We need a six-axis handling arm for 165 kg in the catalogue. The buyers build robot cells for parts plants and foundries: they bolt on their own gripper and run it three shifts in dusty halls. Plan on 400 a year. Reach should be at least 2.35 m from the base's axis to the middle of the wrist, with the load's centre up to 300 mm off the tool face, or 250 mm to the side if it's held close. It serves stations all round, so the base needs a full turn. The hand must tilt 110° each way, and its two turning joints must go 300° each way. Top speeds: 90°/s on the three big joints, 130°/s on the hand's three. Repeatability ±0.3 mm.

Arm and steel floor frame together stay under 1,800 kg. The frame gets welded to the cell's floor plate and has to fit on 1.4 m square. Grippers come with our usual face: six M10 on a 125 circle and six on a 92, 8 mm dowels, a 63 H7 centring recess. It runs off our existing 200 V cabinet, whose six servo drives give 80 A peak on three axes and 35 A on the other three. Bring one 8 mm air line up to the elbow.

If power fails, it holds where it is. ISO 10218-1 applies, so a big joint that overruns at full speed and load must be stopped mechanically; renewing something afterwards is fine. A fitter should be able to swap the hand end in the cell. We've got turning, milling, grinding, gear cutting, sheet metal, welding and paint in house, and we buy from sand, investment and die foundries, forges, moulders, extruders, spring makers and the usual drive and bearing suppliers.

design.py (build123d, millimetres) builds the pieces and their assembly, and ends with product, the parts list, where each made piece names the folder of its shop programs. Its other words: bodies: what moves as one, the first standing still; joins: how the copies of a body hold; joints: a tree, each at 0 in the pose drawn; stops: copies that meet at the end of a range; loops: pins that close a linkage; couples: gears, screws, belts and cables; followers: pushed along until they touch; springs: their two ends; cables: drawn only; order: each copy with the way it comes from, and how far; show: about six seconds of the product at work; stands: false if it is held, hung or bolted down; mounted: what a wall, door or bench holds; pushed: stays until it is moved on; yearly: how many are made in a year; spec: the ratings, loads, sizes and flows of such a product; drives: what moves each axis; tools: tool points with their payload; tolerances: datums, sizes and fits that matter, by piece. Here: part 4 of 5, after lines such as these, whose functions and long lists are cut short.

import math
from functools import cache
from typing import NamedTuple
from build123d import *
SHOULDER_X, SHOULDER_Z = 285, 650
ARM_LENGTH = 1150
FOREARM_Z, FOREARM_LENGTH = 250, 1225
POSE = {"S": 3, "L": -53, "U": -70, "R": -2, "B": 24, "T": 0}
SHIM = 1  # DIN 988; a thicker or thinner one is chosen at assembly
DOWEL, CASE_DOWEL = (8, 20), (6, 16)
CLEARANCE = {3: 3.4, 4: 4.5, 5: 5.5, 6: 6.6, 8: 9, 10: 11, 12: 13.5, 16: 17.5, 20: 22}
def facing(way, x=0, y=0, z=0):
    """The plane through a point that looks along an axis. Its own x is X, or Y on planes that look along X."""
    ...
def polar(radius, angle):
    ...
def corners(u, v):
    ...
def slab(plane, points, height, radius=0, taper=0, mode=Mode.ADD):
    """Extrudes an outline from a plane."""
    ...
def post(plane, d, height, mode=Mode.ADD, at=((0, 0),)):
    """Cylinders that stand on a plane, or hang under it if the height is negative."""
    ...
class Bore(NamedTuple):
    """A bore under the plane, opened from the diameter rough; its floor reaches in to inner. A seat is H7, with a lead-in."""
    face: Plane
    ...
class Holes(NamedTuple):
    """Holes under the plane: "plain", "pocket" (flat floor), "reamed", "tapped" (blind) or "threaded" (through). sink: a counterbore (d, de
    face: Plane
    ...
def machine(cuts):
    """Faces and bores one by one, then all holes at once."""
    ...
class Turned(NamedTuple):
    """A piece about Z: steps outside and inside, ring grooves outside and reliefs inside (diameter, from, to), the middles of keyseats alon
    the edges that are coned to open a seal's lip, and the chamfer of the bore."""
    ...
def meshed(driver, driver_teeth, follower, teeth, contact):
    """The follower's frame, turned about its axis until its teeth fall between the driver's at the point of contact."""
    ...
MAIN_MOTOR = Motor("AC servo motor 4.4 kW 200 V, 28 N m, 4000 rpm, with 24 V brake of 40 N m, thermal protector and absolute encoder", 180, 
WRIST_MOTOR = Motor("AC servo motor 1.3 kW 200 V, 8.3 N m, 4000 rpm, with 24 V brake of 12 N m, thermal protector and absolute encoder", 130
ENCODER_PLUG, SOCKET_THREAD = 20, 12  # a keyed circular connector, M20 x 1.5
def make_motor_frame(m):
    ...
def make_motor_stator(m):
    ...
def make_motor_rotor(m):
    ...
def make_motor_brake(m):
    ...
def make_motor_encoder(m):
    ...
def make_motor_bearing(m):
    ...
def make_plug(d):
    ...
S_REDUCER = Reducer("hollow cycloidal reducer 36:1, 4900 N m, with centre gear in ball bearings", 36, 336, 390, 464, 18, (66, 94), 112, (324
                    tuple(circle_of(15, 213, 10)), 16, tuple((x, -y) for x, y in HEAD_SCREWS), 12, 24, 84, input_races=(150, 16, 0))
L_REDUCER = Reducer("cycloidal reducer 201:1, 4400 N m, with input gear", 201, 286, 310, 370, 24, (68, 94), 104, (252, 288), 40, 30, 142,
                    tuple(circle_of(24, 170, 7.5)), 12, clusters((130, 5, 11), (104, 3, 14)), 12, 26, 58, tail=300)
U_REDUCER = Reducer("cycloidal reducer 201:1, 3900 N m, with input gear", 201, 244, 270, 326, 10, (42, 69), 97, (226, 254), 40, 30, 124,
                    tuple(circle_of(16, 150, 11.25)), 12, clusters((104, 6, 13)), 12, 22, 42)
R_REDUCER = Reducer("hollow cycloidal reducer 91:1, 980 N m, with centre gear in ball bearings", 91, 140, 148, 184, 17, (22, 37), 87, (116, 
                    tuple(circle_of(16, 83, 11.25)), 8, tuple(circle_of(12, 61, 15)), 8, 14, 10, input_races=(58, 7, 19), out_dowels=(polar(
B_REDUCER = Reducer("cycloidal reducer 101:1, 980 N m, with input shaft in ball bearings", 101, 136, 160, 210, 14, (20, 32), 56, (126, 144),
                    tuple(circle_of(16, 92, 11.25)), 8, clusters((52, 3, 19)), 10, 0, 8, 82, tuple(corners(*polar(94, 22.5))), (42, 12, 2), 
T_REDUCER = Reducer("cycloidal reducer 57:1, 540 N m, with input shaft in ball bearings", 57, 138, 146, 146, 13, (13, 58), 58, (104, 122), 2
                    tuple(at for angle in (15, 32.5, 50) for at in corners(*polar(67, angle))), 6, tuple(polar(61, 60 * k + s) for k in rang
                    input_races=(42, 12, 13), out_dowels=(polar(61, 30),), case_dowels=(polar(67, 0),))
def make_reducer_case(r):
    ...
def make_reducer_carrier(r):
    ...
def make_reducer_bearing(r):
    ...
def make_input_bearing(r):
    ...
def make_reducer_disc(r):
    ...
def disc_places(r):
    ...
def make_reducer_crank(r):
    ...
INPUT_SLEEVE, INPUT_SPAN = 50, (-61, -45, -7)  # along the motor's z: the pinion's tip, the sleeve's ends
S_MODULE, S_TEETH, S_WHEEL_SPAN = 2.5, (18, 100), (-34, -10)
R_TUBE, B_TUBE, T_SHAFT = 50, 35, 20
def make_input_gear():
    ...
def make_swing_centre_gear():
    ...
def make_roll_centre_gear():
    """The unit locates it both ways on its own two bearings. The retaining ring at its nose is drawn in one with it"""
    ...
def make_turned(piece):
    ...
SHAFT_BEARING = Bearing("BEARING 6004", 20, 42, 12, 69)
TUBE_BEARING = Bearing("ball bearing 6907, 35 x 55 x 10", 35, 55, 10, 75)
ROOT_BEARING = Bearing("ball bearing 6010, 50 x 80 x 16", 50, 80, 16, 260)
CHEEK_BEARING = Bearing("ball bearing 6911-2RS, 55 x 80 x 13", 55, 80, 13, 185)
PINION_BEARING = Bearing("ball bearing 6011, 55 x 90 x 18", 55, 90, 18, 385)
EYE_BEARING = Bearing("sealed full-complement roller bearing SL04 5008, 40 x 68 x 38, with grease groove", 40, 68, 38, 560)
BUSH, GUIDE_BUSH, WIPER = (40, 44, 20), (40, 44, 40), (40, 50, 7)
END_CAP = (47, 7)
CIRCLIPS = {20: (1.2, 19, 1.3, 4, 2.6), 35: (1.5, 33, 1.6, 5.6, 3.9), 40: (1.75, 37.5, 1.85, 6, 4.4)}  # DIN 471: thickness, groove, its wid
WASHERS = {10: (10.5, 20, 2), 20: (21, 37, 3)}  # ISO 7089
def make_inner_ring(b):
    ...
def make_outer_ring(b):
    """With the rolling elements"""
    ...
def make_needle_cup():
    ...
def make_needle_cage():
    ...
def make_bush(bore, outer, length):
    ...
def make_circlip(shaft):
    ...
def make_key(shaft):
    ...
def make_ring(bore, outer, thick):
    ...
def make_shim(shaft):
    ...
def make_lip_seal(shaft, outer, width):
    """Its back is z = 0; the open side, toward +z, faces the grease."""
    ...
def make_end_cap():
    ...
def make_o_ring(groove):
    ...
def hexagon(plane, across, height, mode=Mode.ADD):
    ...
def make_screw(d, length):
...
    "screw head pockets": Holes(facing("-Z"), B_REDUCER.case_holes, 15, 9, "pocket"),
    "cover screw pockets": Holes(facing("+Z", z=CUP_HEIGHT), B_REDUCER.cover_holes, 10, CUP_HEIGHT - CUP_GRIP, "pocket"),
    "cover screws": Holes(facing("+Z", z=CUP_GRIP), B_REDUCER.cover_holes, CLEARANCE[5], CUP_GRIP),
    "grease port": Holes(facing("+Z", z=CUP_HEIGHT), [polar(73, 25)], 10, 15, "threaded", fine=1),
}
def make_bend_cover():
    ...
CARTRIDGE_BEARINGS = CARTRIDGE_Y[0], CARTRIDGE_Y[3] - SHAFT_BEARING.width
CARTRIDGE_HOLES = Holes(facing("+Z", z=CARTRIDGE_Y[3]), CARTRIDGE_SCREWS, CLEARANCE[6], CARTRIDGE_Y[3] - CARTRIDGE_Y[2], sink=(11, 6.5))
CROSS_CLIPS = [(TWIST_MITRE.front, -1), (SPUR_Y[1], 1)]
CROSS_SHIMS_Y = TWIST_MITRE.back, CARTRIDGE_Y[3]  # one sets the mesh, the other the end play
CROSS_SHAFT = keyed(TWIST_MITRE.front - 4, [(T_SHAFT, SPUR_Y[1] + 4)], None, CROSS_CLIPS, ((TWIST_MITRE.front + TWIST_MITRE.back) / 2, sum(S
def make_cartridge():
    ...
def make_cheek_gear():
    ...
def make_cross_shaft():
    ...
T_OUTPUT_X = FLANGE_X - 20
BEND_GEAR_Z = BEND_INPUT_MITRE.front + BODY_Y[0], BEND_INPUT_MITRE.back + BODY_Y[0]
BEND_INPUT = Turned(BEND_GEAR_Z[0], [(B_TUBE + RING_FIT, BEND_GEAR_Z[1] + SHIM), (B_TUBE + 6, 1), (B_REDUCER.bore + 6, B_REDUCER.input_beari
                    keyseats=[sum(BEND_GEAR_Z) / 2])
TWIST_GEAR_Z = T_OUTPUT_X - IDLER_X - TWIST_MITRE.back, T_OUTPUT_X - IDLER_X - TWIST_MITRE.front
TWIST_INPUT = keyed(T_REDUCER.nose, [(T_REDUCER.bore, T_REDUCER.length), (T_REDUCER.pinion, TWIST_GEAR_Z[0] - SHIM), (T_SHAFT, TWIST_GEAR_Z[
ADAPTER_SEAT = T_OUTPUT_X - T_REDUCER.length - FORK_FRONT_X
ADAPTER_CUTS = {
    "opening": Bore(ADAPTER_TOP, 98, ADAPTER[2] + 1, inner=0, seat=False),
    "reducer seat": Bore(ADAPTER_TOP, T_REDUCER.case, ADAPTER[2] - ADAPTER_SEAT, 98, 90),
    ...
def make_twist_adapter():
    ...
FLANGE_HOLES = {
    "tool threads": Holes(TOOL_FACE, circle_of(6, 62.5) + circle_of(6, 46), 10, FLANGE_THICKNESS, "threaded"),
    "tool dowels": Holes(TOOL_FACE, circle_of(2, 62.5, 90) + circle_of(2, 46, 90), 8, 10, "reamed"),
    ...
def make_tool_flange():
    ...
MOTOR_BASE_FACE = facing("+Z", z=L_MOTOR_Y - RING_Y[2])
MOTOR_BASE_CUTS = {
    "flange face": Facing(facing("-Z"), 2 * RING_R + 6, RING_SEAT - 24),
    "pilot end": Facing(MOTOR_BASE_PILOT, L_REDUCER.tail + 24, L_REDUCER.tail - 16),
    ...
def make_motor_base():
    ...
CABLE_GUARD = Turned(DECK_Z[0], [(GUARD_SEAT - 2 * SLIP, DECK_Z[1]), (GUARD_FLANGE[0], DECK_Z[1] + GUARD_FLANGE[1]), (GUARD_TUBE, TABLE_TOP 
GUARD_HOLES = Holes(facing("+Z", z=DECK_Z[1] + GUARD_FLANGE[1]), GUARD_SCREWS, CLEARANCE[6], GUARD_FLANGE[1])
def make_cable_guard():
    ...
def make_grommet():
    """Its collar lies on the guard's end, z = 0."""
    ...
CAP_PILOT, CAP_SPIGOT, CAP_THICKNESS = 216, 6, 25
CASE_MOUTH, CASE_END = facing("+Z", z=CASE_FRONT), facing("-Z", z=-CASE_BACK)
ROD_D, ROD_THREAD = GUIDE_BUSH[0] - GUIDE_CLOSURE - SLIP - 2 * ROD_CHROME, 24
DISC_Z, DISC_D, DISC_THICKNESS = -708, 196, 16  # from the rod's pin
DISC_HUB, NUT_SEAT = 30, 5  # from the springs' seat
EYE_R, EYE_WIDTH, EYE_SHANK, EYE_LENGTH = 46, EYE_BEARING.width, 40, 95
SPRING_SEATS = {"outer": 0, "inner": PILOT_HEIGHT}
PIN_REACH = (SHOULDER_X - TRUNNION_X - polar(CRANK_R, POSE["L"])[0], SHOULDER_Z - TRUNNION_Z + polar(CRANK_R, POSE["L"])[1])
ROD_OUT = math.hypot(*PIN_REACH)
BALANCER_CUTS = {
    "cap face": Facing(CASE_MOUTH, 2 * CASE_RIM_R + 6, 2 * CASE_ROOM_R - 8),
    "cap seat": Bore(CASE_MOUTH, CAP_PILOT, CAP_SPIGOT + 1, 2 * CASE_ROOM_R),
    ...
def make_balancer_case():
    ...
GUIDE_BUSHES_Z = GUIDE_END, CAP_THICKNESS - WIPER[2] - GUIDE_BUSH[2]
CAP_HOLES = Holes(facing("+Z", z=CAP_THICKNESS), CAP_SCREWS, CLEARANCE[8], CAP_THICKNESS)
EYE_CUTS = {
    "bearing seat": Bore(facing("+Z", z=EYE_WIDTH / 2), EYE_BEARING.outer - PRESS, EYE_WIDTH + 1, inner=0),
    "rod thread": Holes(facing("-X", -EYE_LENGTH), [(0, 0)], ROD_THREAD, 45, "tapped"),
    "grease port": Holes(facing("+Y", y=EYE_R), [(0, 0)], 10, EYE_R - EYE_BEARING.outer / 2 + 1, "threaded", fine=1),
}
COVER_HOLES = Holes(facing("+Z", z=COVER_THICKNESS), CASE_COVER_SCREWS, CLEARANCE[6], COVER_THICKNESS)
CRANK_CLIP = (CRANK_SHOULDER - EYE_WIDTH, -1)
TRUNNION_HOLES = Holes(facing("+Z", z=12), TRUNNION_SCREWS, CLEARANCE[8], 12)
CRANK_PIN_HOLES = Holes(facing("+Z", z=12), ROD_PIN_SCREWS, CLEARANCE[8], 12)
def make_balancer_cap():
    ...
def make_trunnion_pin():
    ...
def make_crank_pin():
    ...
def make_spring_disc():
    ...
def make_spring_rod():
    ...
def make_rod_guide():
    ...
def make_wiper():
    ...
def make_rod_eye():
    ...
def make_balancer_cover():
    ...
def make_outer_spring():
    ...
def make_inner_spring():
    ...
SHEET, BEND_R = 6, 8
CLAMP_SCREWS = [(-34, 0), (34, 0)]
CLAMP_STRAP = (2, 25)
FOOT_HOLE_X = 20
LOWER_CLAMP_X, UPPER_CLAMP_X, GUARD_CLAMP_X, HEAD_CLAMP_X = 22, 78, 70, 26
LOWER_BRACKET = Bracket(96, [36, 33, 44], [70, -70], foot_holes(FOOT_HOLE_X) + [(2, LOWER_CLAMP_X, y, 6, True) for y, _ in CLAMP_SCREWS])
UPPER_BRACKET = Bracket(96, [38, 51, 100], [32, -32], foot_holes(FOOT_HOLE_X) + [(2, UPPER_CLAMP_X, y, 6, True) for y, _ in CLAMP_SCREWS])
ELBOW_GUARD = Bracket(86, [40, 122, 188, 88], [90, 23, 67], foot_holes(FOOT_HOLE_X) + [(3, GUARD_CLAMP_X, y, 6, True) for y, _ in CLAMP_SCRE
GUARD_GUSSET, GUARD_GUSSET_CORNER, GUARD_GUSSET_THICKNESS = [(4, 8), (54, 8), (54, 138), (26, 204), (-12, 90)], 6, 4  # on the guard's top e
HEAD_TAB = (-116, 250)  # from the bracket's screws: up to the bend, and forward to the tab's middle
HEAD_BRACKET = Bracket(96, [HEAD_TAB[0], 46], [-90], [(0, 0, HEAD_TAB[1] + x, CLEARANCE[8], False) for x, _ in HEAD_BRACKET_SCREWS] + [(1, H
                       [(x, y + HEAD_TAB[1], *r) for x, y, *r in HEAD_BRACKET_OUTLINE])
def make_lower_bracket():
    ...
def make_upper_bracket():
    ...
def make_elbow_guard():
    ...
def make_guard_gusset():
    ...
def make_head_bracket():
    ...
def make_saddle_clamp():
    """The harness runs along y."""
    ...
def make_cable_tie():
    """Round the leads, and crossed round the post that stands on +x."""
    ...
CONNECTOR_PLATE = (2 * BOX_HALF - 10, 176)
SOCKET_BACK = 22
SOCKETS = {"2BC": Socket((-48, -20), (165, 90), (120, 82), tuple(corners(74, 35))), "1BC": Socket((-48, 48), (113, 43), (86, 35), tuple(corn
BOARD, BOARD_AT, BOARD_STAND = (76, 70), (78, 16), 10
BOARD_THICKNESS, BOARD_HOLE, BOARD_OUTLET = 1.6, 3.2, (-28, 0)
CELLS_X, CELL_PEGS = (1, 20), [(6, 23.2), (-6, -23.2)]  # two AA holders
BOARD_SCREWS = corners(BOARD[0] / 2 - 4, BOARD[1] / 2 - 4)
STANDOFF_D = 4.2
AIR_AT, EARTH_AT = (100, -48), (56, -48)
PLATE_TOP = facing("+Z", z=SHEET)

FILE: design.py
CONNECTOR_HOLES = {
    "plate screws": Holes(PLATE_TOP, PLATE_SCREWS, CLEARANCE[6], SHEET),
    "socket screws": Holes(PLATE_TOP, [(s.at[0] + u, s.at[1] + v) for s in SOCKETS.values() for u, v in s.screws], 4, SHEET, "threaded"),
    "standoffs": Holes(PLATE_TOP, [(BOARD_AT[0] + u, BOARD_AT[1] + v) for u, v in BOARD_SCREWS], STANDOFF_D, SHEET),
    "air inlet": Holes(PLATE_TOP, [AIR_AT], AIR_UNION, SHEET, "threaded", fine=1),
    "earth screw": Holes(PLATE_TOP, [EARTH_AT], 6, SHEET, "threaded"),
}


def connector_plate_outline():
    with BuildSketch() as plate:
        RectangleRounded(*CONNECTOR_PLATE, 8)
        for socket in SOCKETS.values():
            with Locations(socket.at):
                RectangleRounded(*socket.cutout, 2, mode=Mode.SUBTRACT)
    return plate.sketch


def make_connector_plate():
    with BuildPart() as plate:
        extrude(connector_plate_outline(), SHEET)
        machine(CONNECTOR_HOLES)
    return plate.part


def make_base_socket(s):
    length, width = s.cutout
    with BuildPart() as socket:
        slab(Plane.XY, corners(s.flange[0] / 2, s.flange[1] / 2), 5, 4)
        slab(Plane.XY, corners(length / 2 + 3, width / 2 + 3), 29, 4)
        slab(Plane.XY, corners(length / 2 - 2, width / 2 - 1), -SOCKET_BACK, 3)
        slab(Plane.XY.offset(29), corners(length / 2 - 1, width / 2 - 1), -14, 2, mode=Mode.SUBTRACT)
        post(Plane.XY, CLEARANCE[4], 5, Mode.SUBTRACT, s.screws)
    return socket.part


# A split entry frame grips each lead in a rubber insert, so that no twist or pull reaches the sockets: the power leads above, the encoders' and the air below.
ENCODER_LEAD, AIR_TUBE, INSERT_GRIP = 6.5, 8, 0.4
ENTRY_FRAME, ENTRY_PITCH, ENTRY_ROWS = (220, 66, 22), 22, (-14, 14)
ENTRY_ORDER = "SUTRBL"
ENTRY_LEADS = {**{(axis, kind): ((ENTRY_PITCH * (ENTRY_ORDER.index(axis) - 2.5), ENTRY_ROWS[kind]), ENCODER_LEAD if kind else (MAIN_MOTOR if axis in "SLU" else WRIST_MOTOR).lead) for kind in (0, 1) for axis in ENTRY_ORDER},
               "air": ((3.25 * ENTRY_PITCH, ENTRY_ROWS[1]), AIR_TUBE)}
ENTRY_HOLES = Holes(facing("+Z", z=ENTRY_FRAME[2]), ENTRY_SCREWS, CLEARANCE[6], ENTRY_FRAME[2])


def make_entry_frame():
    length, width, thickness = ENTRY_FRAME
    with BuildPart() as frame:
        slab(Plane.XY, corners(length / 2, width / 2), thickness, 8)
        for at, d in ENTRY_LEADS.values():
            post(Plane.XY, d - INSERT_GRIP, thickness, Mode.SUBTRACT, [at])
        ENTRY_HOLES.cut()
    return frame.part


def make_air_union():
    with BuildPart() as union:
        hexagon(Plane.XY, 17, 8)
        post(Plane.XY, AIR_UNION, 14)
        post(Plane.XY, AIR_UNION, -20)
        post(Plane.XY.offset(14), 8, -34, Mode.SUBTRACT)
    return union.part


def make_standoff():
    with BuildPart() as standoff:
        post(Plane.XY, STANDOFF_D, SHEET + BOARD_STAND)
        post(Plane.XY, 3, SHEET + BOARD_STAND, Mode.SUBTRACT)
    return standoff.part


def make_battery_board():
    with BuildPart() as board:
        slab(Plane.XY, corners(BOARD[0] / 2, BOARD[1] / 2), BOARD_THICKNESS)
        post(Plane.XY, BOARD_HOLE, BOARD_THICKNESS, Mode.SUBTRACT, BOARD_SCREWS)
        post(Plane.XY, 2.6, BOARD_THICKNESS, Mode.SUBTRACT, [(x + u, v) for x in CELLS_X for u, v in CELL_PEGS])
    return board.part


# ---------------------------------------------------------------- skid, in the base's frame
PAD_THICKNESS, PAD_HALF = 40, 400
PAD_X = {"front": (64, 468), "rear": (-420, -93)}
RAIL, RAIL_WALL, RAIL_Y, SKID_X = 100, 6, 437, (-530, 610)
RAIL_HOLES, RAIL_HOLE_D = (-203, 203), 40
DECK_THICKNESS, FOOT_PLATE = 25, (175, 170, 15)
SKID_HEIGHT = PAD_THICKNESS + RAIL + FOOT_PLATE[2]
SKID_LENGTH, SKID_MIDDLE = SKID_X[1] - SKID_X[0], sum(SKID_X) / 2
LUG, LUG_X, LUG_HOLES = (126, 80, 25), 495, [(-36, -4), (36, -4)]
GUSSET = (66, 46, 10)
FOOT_Y = (-560, 460)
STUD_LENGTH = 90
PAD_THREADS = {place: Holes(facing("+Z", z=PAD_THICKNESS), [(x - sum(span) / 2, y) for x, y in ANCHORS if span[0] < x < span[1]], 20, PAD_THICKNESS, "threaded") for place, span in PAD_X.items()}
RAIL_CUTS = {f"lashing hole {k}": Bore(facing("-Y", x, -RAIL / 2), RAIL_HOLE_D, RAIL_WALL + 1, inner=0, seat=False) for k, x in enumerate(RAIL_HOLES, 1)}
LUG_DRILLING = Holes(facing("+Z", z=LUG[2]), LUG_HOLES, CLEARANCE[20], LUG[2])
LUG_Y = [side * RAIL_Y - (RAIL + LUG[1]) / 2 for side in (-1, 1)]
FOOT_THREADS = Holes(facing("+Z", z=FOOT_PLATE[2]), [(u, v + LUG_Y[0] - FOOT_Y[0]) for u, v in LUG_HOLES], 20, FOOT_PLATE[2], "threaded")
PAD_OUTLINES = {place: corners((b - a) / 2, PAD_HALF) for place, (a, b) in PAD_X.items()}
DECK_OUTLINE = corners(SKID_LENGTH / 2, RAIL_Y - RAIL / 2)
LUG_OUTLINE, FOOT_OUTLINE = corners(LUG[0] / 2, LUG[1] / 2), corners(FOOT_PLATE[0] / 2, FOOT_PLATE[1] / 2)
GUSSET_OUTLINE = [(0, 0), (GUSSET[0], 0), (GUSSET[0], 8), (8, GUSSET[1]), (0, GUSSET[1])]


def make_plate(points, thickness, holes=None):
    with BuildPart() as plate:
        slab(Plane.XY, points, thickness)
        if holes:
            holes.cut()
    return plate.part


def make_front_pad():
    return make_plate(PAD_OUTLINES["front"], PAD_THICKNESS, PAD_THREADS["front"])


def make_rear_pad():
    return make_plate(PAD_OUTLINES["rear"], PAD_THICKNESS, PAD_THREADS["rear"])


def make_deck():
    return make_plate(DECK_OUTLINE, DECK_THICKNESS)


def make_lug():
    return make_plate(LUG_OUTLINE, LUG[2], LUG_DRILLING)


def make_foot_plate():
    return make_plate(FOOT_OUTLINE, FOOT_PLATE[2], FOOT_THREADS)


def make_gusset():
    return make_plate(GUSSET_OUTLINE, GUSSET[2])


@cache
def rail_tube():
    with BuildPart() as rail:
        slab(facing("+X", -SKID_LENGTH / 2), corners(RAIL / 2, RAIL / 2), SKID_LENGTH, RAIL_WALL + 2)
        slab(facing("+X", -SKID_LENGTH / 2), corners(RAIL / 2 - RAIL_WALL, RAIL / 2 - RAIL_WALL), SKID_LENGTH, 2, mode=Mode.SUBTRACT)
    return rail.part


def make_rail():
    with BuildPart() as rail:
        add(rail_tube())
        machine(RAIL_CUTS)
    return rail.part


def make_stud():
    return make_turned(Turned(-STUD_LENGTH, [(20, 0)]))


# ---------------------------------------------------------------- where everything stands
FLIP = Rot(180, 0, 0)
base_at = Pos(0, 0, SKID_HEIGHT) * Rot(0, 0, -90)
head_at = base_at * Rot(0, 0, POSE["S"])
arm_at = head_at * Pos(SHOULDER_X, 0, SHOULDER_Z) * Rot(0, POSE["L"], 0)
casing_at = arm_at * Pos(0, 0, ARM_LENGTH) * Rot(0, -POSE["U"], 0)
wrist_at = casing_at * Pos(FOREARM_LENGTH, 0, FOREARM_Z) * Rot(POSE["R"], 0, 0)
fork_at = wrist_at * Rot(0, -POSE["B"], 0)
tool_at = fork_at * Rot(POSE["T"], 0, 0)


def on(frame, plane):
    return frame * plane.location


def lift(frame, z):
    return frame * Pos(0, 0, z)


def spots(frame, points, z=0):
    return [frame * Pos(u, v, z) for u, v in points]


def seats(frame, holes):
    return [frame * seat for seat in holes.seats()]


forearm_at = on(casing_at, facing("+X", z=FOREARM_Z))
motor_plate_at = lift(forearm_at, PLATE_X[0])
motor_base_at = on(head_at, RING_FACE)
adapter_at = on(fork_at, FORK_FRONT)
flange_at = on(tool_at, facing("+X", T_OUTPUT_X))
bend_cover_at = on(fork_at, facing("-Y", y=BEND_FLANGE_Y[1]))
lid_at = on(fork_at, FORK_RIM)
post_at = on(casing_at, POST_PAD)
tie_post_at, = seats(head_at, HEAD_CUTS["post screw"])
tie_at = lift(head_at, TABLE_TOP + 16) * Rot(0, 0, TIE_POST_ANGLE)

REDUCERS = {"S": S_REDUCER, "L": L_REDUCER, "U": U_REDUCER, "R": R_REDUCER, "B": B_REDUCER, "T": T_REDUCER}
case_at = {
    "S": on(base_at, HEAD_UNDERSIDE),
    "L": on(head_at, facing("+Y", SHOULDER_X, L_OUTPUT_Y, SHOULDER_Z)),
    "U": on(casing_at, facing("+Y", y=U_OUTPUT_Y)),
    "R": on(casing_at, facing("-X", R_OUTPUT_X, 0, FOREARM_Z)),
    "B": on(fork_at, BEND_FACE),
    "T": on(fork_at, facing("-X", T_OUTPUT_X)),
}
carrier_at = {
    "S": on(head_at, HEAD_UNDERSIDE),
    "L": on(arm_at, facing("+Y", y=L_OUTPUT_Y)),
    "U": on(arm_at, facing("+Y", y=U_OUTPUT_Y, z=ARM_LENGTH)),
    "R": on(wrist_at, facing("-X", WRIST_FACE_X)),
    "B": on(wrist_at, BEND_FACE) * Rot(0, 0, 180),
    "T": on(tool_at, facing("-X", T_OUTPUT_X)),
}
main_bearings_at = {axis: [lift(case_at[axis], z) for z in (r.nose, r.stack[2])] for axis, r in REDUCERS.items()}
discs_at = {axis: [carrier_at[axis] * at for at in disc_places(r)] for axis, r in REDUCERS.items()}
cranks_at = {axis: spots(carrier_at[axis], r.cranks) for axis, r in REDUCERS.items()}
input_bearings_at = {axis: [lift(carrier_at[axis], z) for z in r.input_bearings] for axis, r in REDUCERS.items()}

MAIN_AXES, WRIST_AXES = "SLU", "RBT"
MOTORS = {axis: MAIN_MOTOR if axis in MAIN_AXES else WRIST_MOTOR for axis in REDUCERS}
SOCKETS_TOWARD = {"S": 180, "L": 180, "U": 180, "R": 0, "B": -90, "T": 0}
motor_at = {axis: frame * Rot(0, 0, SOCKETS_TOWARD[axis]) for axis, frame in {
    "S": on(head_at, S_MOTOR_FACE), "L": on(motor_base_at, MOTOR_BASE_FACE), "U": on(casing_at, U_MOTOR_FACE),
    **{axis: on(motor_plate_at, facing("-Z", *at)) for axis, at in W_MOTORS.items()}}.items()}
rotor_at = {
    "S": meshed(carrier_at["S"], S_TEETH[1], motor_at["S"] * FLIP, S_TEETH[0], head_at * Pos(*polar(S_MODULE * S_TEETH[1] / 2, S_MOTOR_ANGLE))) * FLIP,
    "L": motor_at["L"], "U": motor_at["U"],
    **{axis: meshed(forearm_at, W_TEETH[1], motor_at[axis] * FLIP, W_TEETH[0], forearm_at * Pos(*polar(W_MODULE * W_TEETH[1] / 2, angle))) * FLIP for axis, angle in W_MOTOR_ANGLES.items()},
}
PLUGS_TOWARD = {"S": 0, "L": 180, "U": 0, "R": 90, "B": 50, "T": 90}
power_plug_at = {axis: on(motor_at[axis], m.power_socket) * Rot(0, 0, PLUGS_TOWARD[axis]) for axis, m in MOTORS.items()}
encoder_plug_at = {axis: on(motor_at[axis], m.encoder_socket) * Rot(0, 0, PLUGS_TOWARD[axis]) for axis, m in MOTORS.items()}
motor_bearings_at = {axes: [lift(motor_at[axis], z) for axis in axes for z in (6, MOTORS[axis].stack[2])] for axes in (MAIN_AXES, WRIST_AXES)}

BEND_PITCH, TWIST_PITCH = BEND_MITRE.pitch_r, TWIST_MITRE.pitch_r
apex_at = on(casing_at, facing("-X", FOREARM_LENGTH, 0, FOREARM_Z))
bend_mitre_at = meshed(apex_at, BEND_MITRE.teeth, on(wrist_at, facing("-Y")), BEND_MITRE.teeth, wrist_at * Pos(-BEND_PITCH, -BEND_PITCH, 0))
cross_at = meshed(apex_at, TWIST_MITRE.teeth, on(wrist_at, facing("+Y")), TWIST_MITRE.teeth, wrist_at * Pos(-TWIST_PITCH, TWIST_PITCH, 0))
idler_at = meshed(cross_at, CHEEK_TEETH, on(fork_at, facing("+Y", IDLER_X)), CHEEK_TEETH, fork_at * Pos(IDLER_X / 2, 0, 0)) * Rot(0, 0, -7 * 360 / CHEEK_TEETH)  # its holes stand over the screws
twist_mitre_at = meshed(idler_at, TWIST_MITRE.teeth, on(fork_at, facing("+X", IDLER_X)), TWIST_MITRE.teeth, fork_at * Pos(IDLER_X + TWIST_PITCH, TWIST_PITCH, 0))
bend_input_at = lift(bend_mitre_at, -BODY_Y[0])
twist_input_at = lift(twist_mitre_at, T_OUTPUT_X - IDLER_X) * FLIP
cartridges_at = [on(fork_at, facing("+Y", x)) for x in (0, IDLER_X)]
nose_plate_at = on(wrist_at, facing("+X"))
shaft_bearings_at = [lift(forearm_at, PLATE_X[1] - SHAFT_BEARING.width), *(lift(at, y) for at in cartridges_at for y in CARTRIDGE_BEARINGS), lift(forearm_at, NOSE_BEARING_X)]
tube_bearings_at = [lift(forearm_at, x) for x in (NESTED_BEARING_X, NECK_BEARING_X, STUB_BEARING_X)]
needles_at = [lift(forearm_at, x) for x in NEEDLES_X]
root_bearing_at = lift(forearm_at, ROOT_BEARING_X)
cheek_bearing_at = on(wrist_at, facing("+Y", y=CHEEK_BEARING_Y))
pinion_bearing_at = head_at * Pos(*S_MOTOR_AT, PINION_BEARING_Z)


def clips_on(frame, shaft, clips):
    return [lift(frame, z - CIRCLIPS[shaft][0] * (side < 0)) for z, side in clips]


def keys_on(*shafts):
    return [on(frame, shaft.key_face(z).offset(-shaft.key_at(z).in_shaft)) for frame, shaft in shafts for z in shaft.keyseats]


shaft_clips_at = [*clips_on(forearm_at, T_SHAFT, TWIST_CLIPS), *clips_on(cross_at, T_SHAFT, CROSS_CLIPS), *clips_on(idler_at, T_SHAFT, CROSS_CLIPS), lift(twist_input_at, TWIST_GEAR_Z[1])]
keys_at = {"Key": keys_on((forearm_at, TWIST_SHAFT), (forearm_at, TWIST_STUB), (cross_at, CROSS_SHAFT), (idler_at, CROSS_SHAFT), (twist_input_at, TWIST_INPUT)),
           "Bend key": keys_on((forearm_at, BEND_TUBE), (forearm_at, BEND_STUB), (bend_input_at, BEND_INPUT)), "Roll key": keys_on((forearm_at, ROLL_TUBE))}
shaft_shims_at = [*(lift(forearm_at, x) for x in NOSE_SHIMS_X), *(lift(at, y) for at in (cross_at, idler_at) for y in CROSS_SHIMS_Y), lift(twist_input_at, TWIST_GEAR_Z[0] - SHIM)]
bend_shims_at = [lift(apex_at, BEND_MITRE.back), lift(bend_input_at, BEND_GEAR_Z[1])]
# Motor plate and twist adapter: a round dowel locates each, and a diamond pin clocks it.
pin_pairs_at = [[at * FLIP for at in spots(forearm_at, PLATE_DOWELS, PLATE_X[1] + DOWEL[1] / 2)], spots(adapter_at, ADAPTER_DOWELS, -DOWEL[1] / 2)]
dowels_at = [at for at, _ in pin_pairs_at]
diamond_pins_at = [carrier_at[axis] * Pos(u, v, -DOWEL[1] / 2) * Rot(0, 0, math.degrees(math.atan2(v, u))) for axis in WRIST_AXES for u, v in REDUCERS[axis].out_dowels]
diamond_pins_at += [at * Rot(0, 0, 90) for _, at in pin_pairs_at]
case_dowels_at = spots(adapter_at, T_REDUCER.case_dowels, ADAPTER_SEAT - CASE_DOWEL[1] / 2)

lever_at = on(base_at, PIVOT_FACE)
buffers_at = {axis: [on(frame, seat) for seat in places] for axis, frame, places in (("S", base_at, S_BUFFER_SEATS), ("L", arm_at, L_BUFFER_SEATS), ("U", arm_at, U_BUFFER_SEATS))}

balancer_at = head_at * Pos(TRUNNION_X, BALANCER_Y, TRUNNION_Z) * Rot(0, 90 - math.degrees(math.atan2(*PIN_REACH[::-1])), 0)
balancer_cap_at = on(balancer_at, CASE_MOUTH)
rod_at = lift(balancer_at, ROD_OUT)
disc_at = lift(rod_at, DISC_Z)
eye_at = rod_at * Plane((0, 0, 0), x_dir=(0, 0, 1), z_dir=(0, -1, 0)).location
trunnions_at = [on(head_at, face) for face in (RIGHT_CHEEK_FACE, LEFT_CHEEK_FACE)]
crank_pin_at = on(arm_at, ROD_PIN_FACE.offset(-2))
bushes_at = [lift(on(balancer_at, BALANCER_CUTS[f"{side} trunnion seat"].face), -BUSH[2]) for side in ("right", "left")]
springs_at = {name: lift(disc_at, seat) for name, seat in SPRING_SEATS.items()}
eye_bearing_at = lift(eye_at, -EYE_WIDTH / 2)

lower_bracket_at = on(arm_at, BRACKET_PADS["lower"]) * Rot(0, 0, -90) * Pos(-FOOT_HOLE_X, 0, 0)
upper_bracket_at = on(arm_at, BRACKET_PADS["upper"]) * Rot(0, 0, 90) * Pos(-FOOT_HOLE_X, 0, 0)
guard_at = on(casing_at, GUARD_PAD) * Pos(-FOOT_HOLE_X, 0, 0)
head_bracket_at = on(head_at, HEAD_BRACKET_FACE) * Rot(0, 0, 90) * Pos(0, -HEAD_TAB[1], 0)
clamps_at = [frame * bracket.leg(len(bracket.bends)) * Pos(x, 0, SHEET) * Rot(0, 0, turn) for frame, bracket, x, turn in (
    (head_bracket_at, HEAD_BRACKET, HEAD_CLAMP_X, 90), (lower_bracket_at, LOWER_BRACKET, LOWER_CLAMP_X, 90), (upper_bracket_at, UPPER_BRACKET, UPPER_CLAMP_X, -90), (guard_at, ELBOW_GUARD, GUARD_CLAMP_X, 90))]

plate_at = on(base_at, BOX_FACE)
sockets_at = {name: plate_at * Pos(*socket.at, SHEET) for name, socket in SOCKETS.items()}
air_unions_at = [plate_at * Pos(*AIR_AT, SHEET), on(motor_plate_at, MOTOR_PLATE_CUTS["air outlet"].face)]
board_at = plate_at * Pos(*BOARD_AT, -BOARD_STAND) * FLIP
earth_lugs_at = [plate_at * Pos(*EARTH_AT, 0) * FLIP * Rot(0, 0, 180), on(base_at, EARTH_FACE) * Rot(0, 0, -90)]
entry_at = on(base_at, ENTRY_FACE)
skid_at = base_at * Pos(SKID_MIDDLE, 0, -SKID_HEIGHT)
rails_at = [skid_at * Rot(0, 0, turn) * Pos(0, -RAIL_Y, FOOT_PLATE[2] + RAIL / 2) for turn in (0, 180)]
lugs_at = spots(skid_at, [(x, y) for y in LUG_Y for x in (LUG_X, -LUG_X)], FOOT_PLATE[2])
feet_at = [skid_at * Pos(x, y, 0) * Rot(0, 0, turn) for y, turn in zip(FOOT_Y, (0, 180)) for x in (LUG_X, -LUG_X)]
stud_holes_at = [seat for lug in lugs_at[:2] for seat in seats(lug, LUG_DRILLING)]

# Every lip seal opens toward its grease.
input_seals_at = {axis: lift(motor_at[axis], -10) * FLIP for axis in MAIN_AXES}
tube_seals_at = [lift(forearm_at, SEAL_FLOORS_X[0]) * FLIP, lift(forearm_at, SEAL_FLOORS_X[1])]
inner_seal_at = lift(forearm_at, ROLL_TUBE.inside[0][1])
neck_seal_at = on(wrist_at, facing("-X", NECK_SEAL_X))
cheek_seal_at = on(wrist_at, CHEEK_FACE) * FLIP
# Each O-ring is squeezed 20%, and lies between the grease and every hole that leads out. Motors and reducers bring their own shaft seals.
# The wrist's flat joints and all through threads are closed with liquid sealant
O_RINGS = {"Guard O-ring": (base_at, BASE_CUTS["guard ring groove"]), "Swing case O-ring": (base_at, BASE_CUTS["case ring groove"]), "Swing O-ring": (head_at, HEAD_CUTS["carrier ring groove"]),
           "Shoulder case O-ring": (head_at, HEAD_CUTS["case ring groove"]), "Motor base O-ring": (head_at, HEAD_CUTS["ring groove"]), "Shoulder O-ring": (arm_at, ARM_CUTS["shoulder ring groove"]),
           "Elbow O-ring": (arm_at, ARM_CUTS["elbow ring groove"]), "Elbow case O-ring": (casing_at, CASING_CUTS["case ring groove"])}
o_rings = {name: lift(on(frame, groove.face), -groove.depth / 2) * make_o_ring(groove) for name, (frame, groove) in O_RINGS.items()}
grommets_at = [lift(base_at, CABLE_GUARD.start) * FLIP, lift(base_at, CABLE_GUARD.end)]
# The swing's grease goes in at the top and leaves by the sump; the roll's goes in behind the reducer and leaves in front of it; the gear box's crosses all three wheels.
PORTS = [("base", base_at, BASE_CUTS["grease outlet"]), ("head", head_at, HEAD_CUTS["grease inlet"]), ("head", motor_base_at, MOTOR_BASE_CUTS["grease port"]),
         ("lower arm", arm_at, ARM_CUTS["shoulder grease port"]), ("lower arm", arm_at, ARM_CUTS["elbow grease port"]), ("spring rod", eye_at, EYE_CUTS["grease port"]),
         ("upper arm", casing_at, CASING_CUTS["elbow grease inlet"]), ("upper arm", casing_at, CASING_CUTS["gear grease inlet"]), ("upper arm", motor_plate_at, MOTOR_PLATE_CUTS["gear grease outlet"]),
         ("upper arm", forearm_at, FOREARM_HOLES["grease inlet"]), ("wrist", wrist_at, WRIST_CUTS["roll grease outlet"]),
         ("fork", bend_cover_at, CUP_HOLES["grease port"]), ("fork", lift(lid_at, 8 - LID_THICKNESS), LID_PORT), ("flange", flange_at, FLANGE_HOLES["grease ports"])]
grease_plugs = [(body, seat) for body, frame, holes in PORTS for seat in seats(frame, holes)]

BLUE, BLACK, CREAM, STEEL, BLACKENED, ZINC = "#0a6fe0 paint", "black paint", "#e9e6d6 paint", "steel", "blackened steel", "zinc steel"


class Screws(NamedTuple):
    """Socket screws of one size and purpose: the bodies that carry them, with their seats. Class 12.9, fitted with threadlocker, as are the rod's nut and eye.
    Those that go into aluminium engage over 1.5 diameters, and are tightened only as class 8.8."""
    d: int
    length: int
    finish: str
    seats: dict

    def placed(self):
        return [at * make_screw(self.d, self.length) for places in self.seats.values() for at in places]


def flange_seats(axis, side):
    """On a reducer's flange: on the side of its output (0) or of its back (1)."""
    r = REDUCERS[axis]
    return [at if side else at * FLIP for at in spots(case_at[axis], r.case_holes, r.flange_span[side])]


def motor_seats(axes):
    return [at for axis in axes for at in spots(motor_at[axis], MOTORS[axis].holes, MOTORS[axis].flange)]


def bracket_seats(frame, bracket):
    return [frame * Pos(x, y, SHEET) for leg, x, y, *_ in bracket.holes if leg == 0]


anchor_washers_at, forearm_washers_at = seats(base_at, BASE_CUTS["anchor holes"]), seats(forearm_at, FOREARM_HOLES["flange screws"])
SCREWS = {
    "Anchor screw": Screws(20, 80, BLACKENED, {"base": [lift(at, WASHERS[20][2]) for at in anchor_washers_at]}),
    "Guard screw": Screws(6, 16, BLACKENED, {"base": seats(base_at, GUARD_HOLES)}),
    "Stop screw": Screws(12, 90, BLACKENED, {"base": [lift(lever_at, STOP_PIN.inside[0][1])]}),
    "Swing case screw": Screws(16, 50, BLUE, {"base": flange_seats("S", 0)}),
    "Head screw": Screws(12, 120, BLUE, {"head": seats(head_at, HEAD_CUTS["carrier screws"])}),
    "Shoulder case screw": Screws(12, 45, BLACKENED, {"head": flange_seats("L", 1)}),
    "Motor base screw": Screws(12, 30, BLUE, {"head": seats(motor_base_at, MOTOR_BASE_CUTS["flange screws"])}),
    "Shoulder screw": Screws(12, 50, BLUE, {"lower arm": seats(arm_at, ARM_CUTS["shoulder screws"])}),
    "Elbow screw": Screws(12, 60, BLUE, {"lower arm": seats(arm_at, ARM_CUTS["elbow screws"])}),
    "Elbow case screw": Screws(12, 55, BLUE, {"upper arm": flange_seats("U", 0)}),
    "Main motor screw": Screws(12, 35, BLACKENED, {"head": motor_seats("SL")}),
    "Elbow motor screw": Screws(12, 40, BLACKENED, {"upper arm": motor_seats("U")}),
    "Wrist motor screw": Screws(8, 30, BLACKENED, {"upper arm": motor_seats(WRIST_AXES)}),
    "Input gear screw": Screws(8, 40, BLACKENED, {f"{axis} rotor": [lift(rotor_at[axis], z) * FLIP] for axis, z in (("L", INPUT_SPAN[0]), ("U", INPUT_SPAN[0]))}),
    "Swing pinion screw": Screws(8, 60, BLACKENED, {"S rotor": [lift(rotor_at["S"], SWING_PINION.blank.inside[0][1]) * FLIP]}),
    "Pinion screw": Screws(6, 25, BLACKENED, {f"{axis} rotor": [lift(rotor_at[axis], -WRIST_MOTOR.shaft_length - PINION_WEB) * FLIP] for axis in WRIST_AXES}),
    "Motor plate screw": Screws(8, 35, BLUE, {"upper arm": seats(motor_plate_at, MOTOR_PLATE_CUTS["plate screws"])}),
    "Post screw": Screws(8, 110, ZINC, {"upper arm": [lift(post_at, POST_LENGTH)], "head": [lift(tie_post_at, POST_LENGTH)]}),
    "Forearm screw": Screws(10, 40, BLUE, {"upper arm": [lift(at, WASHERS[10][2]) for at in forearm_washers_at]}),
    "Roll case screw": Screws(8, 35, BLUE, {"upper arm": flange_seats("R", 0)}),
    "Wrist screw": Screws(8, 30, BLUE, {"wrist": seats(wrist_at, WRIST_CUTS["flange screws"])}),
    "Bend carrier screw": Screws(10, 70, BLACKENED, {"wrist": spots(carrier_at["B"], B_REDUCER.out_holes, B_REDUCER.length)}),
    "Bend case screw": Screws(8, 25, BLACKENED, {"fork": flange_seats("B", 1)}),
    "Bend cover screw": Screws(5, 35, BLUE, {"fork": seats(bend_cover_at, CUP_HOLES["cover screws"])}),
    "Cartridge screw": Screws(6, 16, BLACKENED, {"fork": [seat for at in cartridges_at for seat in seats(at, CARTRIDGE_HOLES)]}),
    "Lid screw": Screws(5, 12, BLUE, {"fork": seats(lid_at, LID_HOLES)}),
    "Adapter screw": Screws(12, 35, STEEL, {"fork": seats(adapter_at, ADAPTER_CUTS["corner screws"])}),
    "Twist case screw": Screws(6, 16, BLACKENED, {"fork": seats(adapter_at, ADAPTER_CUTS["reducer screws"])}),
    "Flange screw": Screws(6, 20, STEEL, {"flange": seats(flange_at, FLANGE_HOLES["carrier screws"])}),
    "Cap screw": Screws(8, 40, BLUE, {"balancer": seats(balancer_cap_at, CAP_HOLES)}),
    "Cover screw": Screws(6, 12, BLUE, {"balancer": seats(on(balancer_at, CASE_END), COVER_HOLES)}),
    "Pin screw": Screws(8, 25, BLUE, {"head": [seat for at in trunnions_at for seat in seats(at, TRUNNION_HOLES)], "lower arm": seats(crank_pin_at, CRANK_PIN_HOLES)}),
    "Bracket screw": Screws(8, 20, ZINC, {"head": bracket_seats(head_bracket_at, HEAD_BRACKET), "lower arm": bracket_seats(lower_bracket_at, LOWER_BRACKET) + bracket_seats(upper_bracket_at, UPPER_BRACKET), "upper arm": bracket_seats(guard_at, ELBOW_GUARD)}),
    "Clamp screw": Screws(6, 8, ZINC, {body: [at for clamp in clamps for at in spots(clamp, CLAMP_SCREWS, CLAMP_STRAP[0])] for body, clamps in (("head", clamps_at[:1]), ("lower arm", clamps_at[1:3]), ("upper arm", clamps_at[3:]))}),
    "Plate screw": Screws(6, 16, ZINC, {"base": seats(plate_at, CONNECTOR_HOLES["plate screws"])}),
    "Earth screw": Screws(6, 10, ZINC, {"base": [lift(at, EARTH_LUG[1] + LOCK_WASHER[2]) for at in earth_lugs_at]}),
    "Entry screw": Screws(6, 35, ZINC, {"base": seats(entry_at, ENTRY_HOLES)}),
    "Socket screw": Screws(4, 10, ZINC, {"base": [at for name, socket in SOCKETS.items() for at in spots(sockets_at[name], socket.screws, 5)]}),
    "Board screw": Screws(3, 8, ZINC, {"base": spots(board_at, BOARD_SCREWS, BOARD_THICKNESS)}),
}
# Slugs close the sockets of the screws that keep the balancer's springs in.
slugs_at = {name: [lift(at, 0.45 * d) for at in SCREWS[f"{name} screw"].seats["balancer"]] for name, d in (("Cap", 8), ("Cover", 6))}

if __name__ == "__main__":
    assembly = Compound(children=[
        *[at * make_rail() for at in rails_at],  # Rail
        lift(skid_at, SKID_HEIGHT - PAD_THICKNESS - DECK_THICKNESS) * make_deck(),  # Deck-1
        base_at * Pos(sum(PAD_X["front"]) / 2, 0, -PAD_THICKNESS) * make_front_pad(),  # Front pad-1
        base_at * Pos(sum(PAD_X["rear"]) / 2, 0, -PAD_THICKNESS) * make_rear_pad(),  # Rear pad-1
        *[at * make_lug() for at in lugs_at],  # Lug
        *[at * Plane((GUSSET[2] / 2, LUG[1] / 2, LUG[2]), x_dir=(0, -1, 0), z_dir=(-1, 0, 0)).location * make_gusset() for at in lugs_at],  # Gusset
        *[at * make_foot_plate() for at in feet_at],  # Foot plate
        *[lift(at, STUD_LENGTH - LUG[2] - FOOT_PLATE[2] + 1) * make_stud() for at in stud_holes_at],  # Stud
        *[at * make_nut(20) for at in stud_holes_at],  # Stud nut
        base_at * make_base(),  # Base-1
        *[at * make_ring(*WASHERS[20]) for at in anchor_washers_at],  # Anchor washer
        lever_at * make_stop_pin(),  # Stop pin-1
        *[at * make_buffer(BUFFERS["S"]) for at in buffers_at["S"]],  # Swing buffer
        *[at * make_buffer(BUFFERS["L"]) for at in buffers_at["L"]],  # Shoulder buffer
        *[at * make_buffer(BUFFERS["U"]) for at in buffers_at["U"]],  # Elbow buffer
        lever_at * make_stop_lever(),  # Stop lever-1
        base_at * make_cable_guard(),  # Cable guard-1
        *[at * make_grommet() for at in grommets_at],  # Grommet
        plate_at * make_connector_plate(),  # Connector plate-1
        sockets_at["2BC"] * make_base_socket(SOCKETS["2BC"]),  # Base socket-1
        sockets_at["1BC"] * make_base_socket(SOCKETS["1BC"]),  # Encoder socket-1
        *[at * make_air_union() for at in air_unions_at],  # Air union
        *[at * FLIP * make_standoff() for at in seats(plate_at, CONNECTOR_HOLES["standoffs"])],  # Standoff
        *[at * make_earth_lug() for at in earth_lugs_at],  # Earth lug
        *[lift(at, EARTH_LUG[1]) * make_lock_washer() for at in earth_lugs_at],  # Earth lock washer
        entry_at * make_entry_frame(),  # Entry frame-1
        board_at * make_battery_board(),  # Battery board-1
        head_at * make_head(),  # Head-1
        lift(head_at, GEAR_ROOM_TOP + 1 + GUARD_SEAL[1]) * FLIP * make_lip_seal(GUARD_TUBE, *GUARD_SEAL),  # Guard seal-1
        motor_base_at * make_motor_base(),  # Motor base-1
        arm_at * make_lower_arm(),  # Lower arm-1
        casing_at * make_elbow_casing(),  # Elbow casing-1
        motor_plate_at * make_motor_plate(),  # Motor plate-1
        post_at * make_harness_post(),  # Harness post-1
        tie_post_at * make_harness_post(),  # Harness post-2
        tie_at * make_cable_tie(),  # Cable tie-1
        forearm_at * make_forearm(),  # Forearm-1
        *[at * make_ring(*WASHERS[10]) for at in forearm_washers_at],  # Forearm washer
        wrist_at * make_wrist_base(),  # Wrist base-1
        nose_plate_at * make_nose_plate(),  # Nose plate-1
        lift(nose_plate_at, NOSE_PLATE.end - END_CAP[1]) * make_end_cap(),  # End cap-1
        fork_at * make_fork(),  # Fork-1
        bend_cover_at * make_bend_cover(),  # Bend cover-1
        lid_at * make_gear_lid(),  # Gear lid-1
        adapter_at * make_twist_adapter(),  # Twist adapter-1
        flange_at * make_tool_flange(),  # Tool flange-1
        case_at["S"] * make_reducer_case(S_REDUCER),  # Swing reducer case-1
        carrier_at["S"] * make_reducer_carrier(S_REDUCER),  # Swing reducer carrier-1
        *[at * make_reducer_bearing(S_REDUCER) for at in main_bearings_at["S"]],  # Swing reducer bearing
        *[at * make_reducer_disc(S_REDUCER) for at in discs_at["S"]],  # Swing reducer disc
        *[at * make_reducer_crank(S_REDUCER) for at in cranks_at["S"]],  # Swing reducer crank
        *[at * make_input_bearing(S_REDUCER) for at in input_bearings_at["S"]],  # Swing reducer input bearing
        case_at["L"] * make_reducer_case(L_REDUCER),  # Shoulder reducer case-1
        carrier_at["L"] * make_reducer_carrier(L_REDUCER),  # Shoulder reducer carrier-1
        *[at * make_reducer_bearing(L_REDUCER) for at in main_bearings_at["L"]],  # Shoulder reducer bearing
        *[at * make_reducer_disc(L_REDUCER) for at in discs_at["L"]],  # Shoulder reducer disc
        *[at * make_reducer_crank(L_REDUCER) for at in cranks_at["L"]],  # Shoulder reducer crank
        case_at["U"] * make_reducer_case(U_REDUCER),  # Elbow reducer case-1
        carrier_at["U"] * make_reducer_carrier(U_REDUCER),  # Elbow reducer carrier-1
        *[at * make_reducer_bearing(U_REDUCER) for at in main_bearings_at["U"]],  # Elbow reducer bearing
        *[at * make_reducer_disc(U_REDUCER) for at in discs_at["U"]],  # Elbow reducer disc
        *[at * make_reducer_crank(U_REDUCER) for at in cranks_at["U"]],  # Elbow reducer crank
        case_at["R"] * make_reducer_case(R_REDUCER),  # Roll reducer case-1
        carrier_at["R"] * make_reducer_carrier(R_REDUCER),  # Roll reducer carrier-1
        *[at * make_reducer_bearing(R_REDUCER) for at in main_bearings_at["R"]],  # Roll reducer bearing
        *[at * make_reducer_disc(R_REDUCER) for at in discs_at["R"]],  # Roll reducer disc
        *[at * make_reducer_crank(R_REDUCER) for at in cranks_at["R"]],  # Roll reducer crank
        *[at * make_input_bearing(R_REDUCER) for at in input_bearings_at["R"]],  # Roll reducer input bearing
        case_at["B"] * make_reducer_case(B_REDUCER),  # Bend reducer case-1
        carrier_at["B"] * make_reducer_carrier(B_REDUCER),  # Bend reducer carrier-1
        *[at * make_reducer_bearing(B_REDUCER) for at in main_bearings_at["B"]],  # Bend reducer bearing
        *[at * make_reducer_disc(B_REDUCER) for at in discs_at["B"]],  # Bend reducer disc
        *[at * make_reducer_crank(B_REDUCER) for at in cranks_at["B"]],  # Bend reducer crank
        *[at * make_input_bearing(B_REDUCER) for at in input_bearings_at["B"]],  # Bend reducer input bearing
        case_at["T"] * make_reducer_case(T_REDUCER),  # Twist reducer case-1
        carrier_at["T"] * make_reducer_carrier(T_REDUCER),  # Twist reducer carrier-1
        *[at * make_reducer_bearing(T_REDUCER) for at in main_bearings_at["T"]],  # Twist reducer bearing
        *[at * make_reducer_disc(T_REDUCER) for at in discs_at["T"]],  # Twist reducer disc
        *[at * make_reducer_crank(T_REDUCER) for at in cranks_at["T"]],  # Twist reducer crank
        *[at * make_input_bearing(T_REDUCER) for at in input_bearings_at["T"]],  # Twist reducer input bearing
        carrier_at["S"] * make_swing_centre_gear(),  # Swing centre gear-1
        rotor_at["L"] * make_input_gear(),  # Shoulder input gear-1
        rotor_at["U"] * make_input_gear(),  # Elbow input gear-1
        case_at["R"] * make_roll_centre_gear(),  # Roll centre gear-1
        bend_input_at * make_turned(BEND_INPUT),  # Bend input shaft-1
        twist_input_at * make_turned(TWIST_INPUT),  # Twist input shaft-1
        *[motor_at[axis] * make_motor_frame(MAIN_MOTOR) for axis in MAIN_AXES],  # Main motor frame
        *[motor_at[axis] * make_motor_stator(MAIN_MOTOR) for axis in MAIN_AXES],  # Main motor stator
        *[rotor_at[axis] * make_motor_rotor(MAIN_MOTOR) for axis in MAIN_AXES],  # Main motor rotor
        *[motor_at[axis] * make_motor_brake(MAIN_MOTOR) for axis in MAIN_AXES],  # Main motor brake
        *[motor_at[axis] * make_motor_encoder(MAIN_MOTOR) for axis in MAIN_AXES],  # Main motor encoder
        *[at * make_motor_bearing(MAIN_MOTOR) for at in motor_bearings_at[MAIN_AXES]],  # Main motor bearing
        *[motor_at[axis] * make_motor_frame(WRIST_MOTOR) for axis in WRIST_AXES],  # Wrist motor frame
        *[motor_at[axis] * make_motor_stator(WRIST_MOTOR) for axis in WRIST_AXES],  # Wrist motor stator
        *[rotor_at[axis] * make_motor_rotor(WRIST_MOTOR) for axis in WRIST_AXES],  # Wrist motor rotor
        *[motor_at[axis] * make_motor_brake(WRIST_MOTOR) for axis in WRIST_AXES],  # Wrist motor brake
        *[motor_at[axis] * make_motor_encoder(WRIST_MOTOR) for axis in WRIST_AXES],  # Wrist motor encoder

        *[at * make_motor_bearing(WRIST_MOTOR) for at in motor_bearings_at[WRIST_AXES]],  # Wrist motor bearing
        *[power_plug_at[axis] * make_plug(MAIN_MOTOR.plug) for axis in MAIN_AXES],  # Main power plug
        *[power_plug_at[axis] * make_plug(WRIST_MOTOR.plug) for axis in WRIST_AXES],  # Power plug
        *[at * make_plug(ENCODER_PLUG) for at in encoder_plug_at.values()],  # Encoder plug
        input_seals_at["S"] * make_lip_seal(SWING_SLEEVE, *SWING_SEAL),  # Swing input seal-1
        *[input_seals_at[axis] * make_lip_seal(INPUT_SLEEVE, *INPUT_SEAL) for axis in "LU"],  # Input seal
        *[at * make_lip_seal(*TUBE_SEAL) for at in tube_seals_at],  # Roll tube seal
        inner_seal_at * make_lip_seal(*INNER_SEAL),  # Bend tube seal-1
        neck_seal_at * make_lip_seal(*NECK_SEAL),  # Neck seal-1
        cheek_seal_at * make_lip_seal(*CHEEK_SEAL),  # Cheek seal-1
        o_rings["Guard O-ring"],  # Guard O-ring-1
        o_rings["Swing case O-ring"],  # Swing case O-ring-1
        o_rings["Swing O-ring"],  # Swing O-ring-1
        o_rings["Shoulder case O-ring"],  # Shoulder case O-ring-1
        o_rings["Motor base O-ring"],  # Motor base O-ring-1
        o_rings["Shoulder O-ring"],  # Shoulder O-ring-1
        o_rings["Elbow O-ring"],  # Elbow O-ring-1
        o_rings["Elbow case O-ring"],  # Elbow case O-ring-1
        *[at * make_grease_plug() for _, at in grease_plugs],  # Grease plug
        rotor_at["S"] * make_swing_pinion(),  # Swing pinion-1
        rotor_at["R"] * make_roll_pinion(),  # Roll pinion-1
        rotor_at["B"] * make_bend_pinion(),  # Bend pinion-1
        rotor_at["T"] * make_twist_pinion(),  # Twist pinion-1
        forearm_at * make_roll_wheel(),  # Roll wheel-1
        forearm_at * make_bend_wheel(),  # Bend wheel-1
        forearm_at * make_twist_wheel(),  # Twist wheel-1
        forearm_at * make_roll_tube(),  # Roll tube-1
        forearm_at * make_bend_tube(),  # Bend tube-1
        forearm_at * make_bend_stub(),  # Bend stub-1
        forearm_at * make_bend_sleeve(),  # Bend sleeve-1
        forearm_at * make_twist_shaft(),  # Twist shaft-1
        forearm_at * make_twist_stub(),  # Twist stub-1
        forearm_at * make_twist_sleeve(),  # Twist sleeve-1
        apex_at * make_mitre_gear(BEND_MITRE),  # Bend mitre gear-1
        bend_mitre_at * make_mitre_gear(BEND_INPUT_MITRE),  # Bend input mitre gear-1
        *[at * make_mitre_gear(TWIST_MITRE) for at in (apex_at, cross_at, idler_at, twist_mitre_at)],  # Twist mitre gear
        *[at * make_cartridge() for at in cartridges_at],  # Cartridge
        *[at * make_cross_shaft() for at in (cross_at, idler_at)],  # Cross shaft
        *[at * make_cheek_gear() for at in (cross_at, idler_at)],  # Cheek gear
        *[at * make_inner_ring(SHAFT_BEARING) for at in shaft_bearings_at],  # Shaft bearing inner ring
        *[at * make_outer_ring(SHAFT_BEARING) for at in shaft_bearings_at],  # Shaft bearing outer ring
        *[at * make_inner_ring(TUBE_BEARING) for at in tube_bearings_at],  # Tube bearing inner ring
        *[at * make_outer_ring(TUBE_BEARING) for at in tube_bearings_at],  # Tube bearing outer ring
        root_bearing_at * make_inner_ring(ROOT_BEARING),  # Root bearing inner ring-1
        root_bearing_at * make_outer_ring(ROOT_BEARING),  # Root bearing outer ring-1
        cheek_bearing_at * make_inner_ring(CHEEK_BEARING),  # Cheek bearing inner ring-1
        cheek_bearing_at * make_outer_ring(CHEEK_BEARING),  # Cheek bearing outer ring-1
        pinion_bearing_at * make_inner_ring(PINION_BEARING),  # Pinion bearing inner ring-1
        pinion_bearing_at * make_outer_ring(PINION_BEARING),  # Pinion bearing outer ring-1
        eye_bearing_at * make_inner_ring(EYE_BEARING),  # Eye bearing inner ring-1
        eye_bearing_at * make_outer_ring(EYE_BEARING),  # Eye bearing outer ring-1
        *[at * make_needle_cup() for at in needles_at],  # Needle cup
        *[at * make_needle_cage() for at in needles_at],  # Needle cage
        *[at * make_circlip(T_SHAFT) for at in shaft_clips_at],  # Shaft circlip
        *[at * make_circlip(B_TUBE) for at in clips_on(forearm_at, B_TUBE, BEND_CLIPS)],  # Bend tube circlip
        *[at * make_circlip(EYE_BEARING.bore) for at in clips_on(crank_pin_at, EYE_BEARING.bore, [CRANK_CLIP])],  # Crank pin circlip
        *[at * make_key(T_SHAFT) for at in keys_at["Key"]],  # Key
        *[at * make_key(B_TUBE) for at in keys_at["Bend key"]],  # Bend key
        *[at * make_key(R_TUBE) for at in keys_at["Roll key"]],  # Roll key
        *[at * make_shim(T_SHAFT) for at in shaft_shims_at],  # Shaft shim
        *[at * make_shim(B_TUBE) for at in bend_shims_at],  # Bend shim
        *[at * make_dowel(*DOWEL) for at in dowels_at],  # Dowel
        *[at * make_diamond_pin(*DOWEL) for at in diamond_pins_at],  # Diamond pin
        *[at * make_diamond_pin(*CASE_DOWEL) for at in case_dowels_at],  # Case dowel
        balancer_at * make_balancer_case(),  # Balancer case-1
        balancer_cap_at * make_balancer_cap(),  # Balancer cap-1
        on(balancer_at, CASE_END) * make_balancer_cover(),  # Balancer cover-1
        rod_at * make_spring_rod(),  # Spring rod-1
        disc_at * make_spring_disc(),  # Spring disc-1
        lift(disc_at, NUT_SEAT) * FLIP * make_nut(ROD_THREAD),  # Rod nut-1
        springs_at["outer"] * make_outer_spring(),  # Outer spring-1
        springs_at["inner"] * make_inner_spring(),  # Inner spring-1
        eye_at * make_rod_eye(),  # Rod eye-1
        *[at * make_bush(*BUSH) for at in bushes_at],  # Bush
        balancer_cap_at * make_rod_guide(),  # Rod guide-1
        *[lift(balancer_cap_at, z) * make_bush(*GUIDE_BUSH) for z in GUIDE_BUSHES_Z],  # Guide bush
        lift(balancer_cap_at, CAP_THICKNESS - WIPER[2]) * make_wiper(),  # Rod wiper-1
        *[at * make_trunnion_pin() for at in trunnions_at],  # Trunnion pin
        crank_pin_at * make_crank_pin(),  # Crank pin-1
        head_bracket_at * make_head_bracket(),  # Head bracket-1
        lower_bracket_at * make_lower_bracket(),  # Lower bracket-1
        upper_bracket_at * make_upper_bracket(),  # Upper bracket-1
        guard_at * make_elbow_guard(),  # Elbow guard-1
        on(guard_at, facing("-Y", y=ELBOW_GUARD.width / 2 + GUARD_GUSSET_THICKNESS)) * make_guard_gusset(),  # Guard gusset-1
        *[at * make_saddle_clamp() for at in clamps_at],  # Harness clamp
        *SCREWS["Anchor screw"].placed(),  # Anchor screw
        *SCREWS["Guard screw"].placed(),  # Guard screw
        *SCREWS["Stop screw"].placed(),  # Stop screw
        *SCREWS["Swing case screw"].placed(),  # Swing case screw
        *SCREWS["Head screw"].placed(),  # Head screw
        *SCREWS["Shoulder case screw"].placed(),  # Shoulder case screw
        *SCREWS["Motor base screw"].placed(),  # Motor base screw
        *SCREWS["Shoulder screw"].placed(),  # Shoulder screw
        *SCREWS["Elbow screw"].placed(),  # Elbow screw
        *SCREWS["Elbow case screw"].placed(),  # Elbow case screw
        *SCREWS["Main motor screw"].placed(),  # Main motor screw
        *SCREWS["Elbow motor screw"].placed(),  # Elbow motor screw
        *SCREWS["Wrist motor screw"].placed(),  # Wrist motor screw
        *SCREWS["Input gear screw"].placed(),  # Input gear screw
        *SCREWS["Swing pinion screw"].placed(),  # Swing pinion screw
        *SCREWS["Pinion screw"].placed(),  # Pinion screw
        *SCREWS["Motor plate screw"].placed(),  # Motor plate screw
        *SCREWS["Post screw"].placed(),  # Post screw
        *SCREWS["Forearm screw"].placed(),  # Forearm screw
        *SCREWS["Roll case screw"].placed(),  # Roll case screw
        *SCREWS["Wrist screw"].placed(),  # Wrist screw
        *SCREWS["Bend carrier screw"].placed(),  # Bend carrier screw
        *SCREWS["Bend case screw"].placed(),  # Bend case screw
        *SCREWS["Bend cover screw"].placed(),  # Bend cover screw
        *SCREWS["Cartridge screw"].placed(),  # Cartridge screw
        *SCREWS["Lid screw"].placed(),  # Lid screw
        *SCREWS["Adapter screw"].placed(),  # Adapter screw
        *SCREWS["Twist case screw"].placed(),  # Twist case screw
        *SCREWS["Flange screw"].placed(),  # Flange screw
        *SCREWS["Cap screw"].placed(),  # Cap screw
        *SCREWS["Cover screw"].placed(),  # Cover screw
        *SCREWS["Pin screw"].placed(),  # Pin screw
        *SCREWS["Bracket screw"].placed(),  # Bracket screw
        *SCREWS["Clamp screw"].placed(),  # Clamp screw
        *SCREWS["Plate screw"].placed(),  # Plate screw
        *SCREWS["Earth screw"].placed(),  # Earth screw
        *SCREWS["Entry screw"].placed(),  # Entry screw
        *SCREWS["Socket screw"].placed(),  # Socket screw
        *SCREWS["Board screw"].placed(),  # Board screw
        *[at * make_slug(8) for at in slugs_at["Cap"]],  # Cap slug
        *[at * make_slug(6) for at in slugs_at["Cover"]],  # Cover slug
    ])

# ---------------------------------------------------------------- the product
NAMES = {"S": "Swing", "L": "Shoulder", "U": "Elbow", "R": "Roll", "B": "Bend", "T": "Twist"}
LINKS = ["base", "head", "lower arm", "upper arm", "wrist", "fork", "flange"]
IRON, CAST_ALUMINIUM, ALUMINIUM = "ductile iron", "aluminium A356", "aluminium 6061-T6"
MILD, STRUCTURAL, GEAR_STEEL, ALLOY, C45 = "mild steel S235", "structural steel S355", "case-hardening steel 16MnCr5", "alloy steel 42CrMo4", "steel C45"
RACE_STEEL = "bearing steel 100Cr6"
X, Y, Z = (1, 0, 0), (0, 1, 0), (0, 0, 1)


def point(frame, x=0, y=0, z=0):
    return [round(c, 4) for c in (frame * Pos(x, y, z)).position]


def way(frame, direction=Z):
    return [round(c, 7) for c in (frame * Pos(Vector(direction).normalized())).position - frame.position]


def copies(name, *numbers):
    return [f"{name}-{k}" for k in numbers or (1,)]


def ones(*names):
    return [f"{name}-1" for name in names]


def run(name, last, first=1):
    return copies(name, *range(first, last + 1))


def made(material, finish, *names, **more):
    return {name: {"folder": name.lower().replace(" ", "_"), "material": material, "finish": finish, **more} for name in names}


def bought(name, finish=STEEL, material="steel", **more):
    return {"bought": name, "material": material, "finish": finish, **more}


def lip_seal(*sizes, rubber="FKM"):
    """Lips that run at motor speed, up to 11.5 m/s, are of fluoro rubber, on hardened and ground tracks."""
    return bought("rotary shaft seal {} x {} x {}, type A, ".format(*sizes) + rubber.lower(), "black rubber", f"rubber {rubber}")


def male(d, pitch, z0, z1):
    return {"male": True, "d": d, "pitch": pitch, "from": [0, 0, z0], "to": [0, 0, z1]}


def socket_thread(top, d):
    return Holes(top, [(0, 0)], d, SOCKET_THREAD - 1, "threaded", fine=1.5).threads()[0]


def shares(kg, parts):
    """A unit's mass, dealt to its parts (shape, copies) by their volumes."""
    whole = sum(shape.volume * count for shape, count in parts.values())
    return {name: round(1000 * kg * shape.volume / whole) for name, (shape, _) in parts.items()}


INPUTS = {"S": ("Swing centre gear", 9500), "L": ("Shoulder input gear", 400), "U": ("Elbow input gear", 400), "R": ("Roll centre gear", 750), "B": ("Bend input shaft", 370), "T": ("Twist input shaft", 200)}
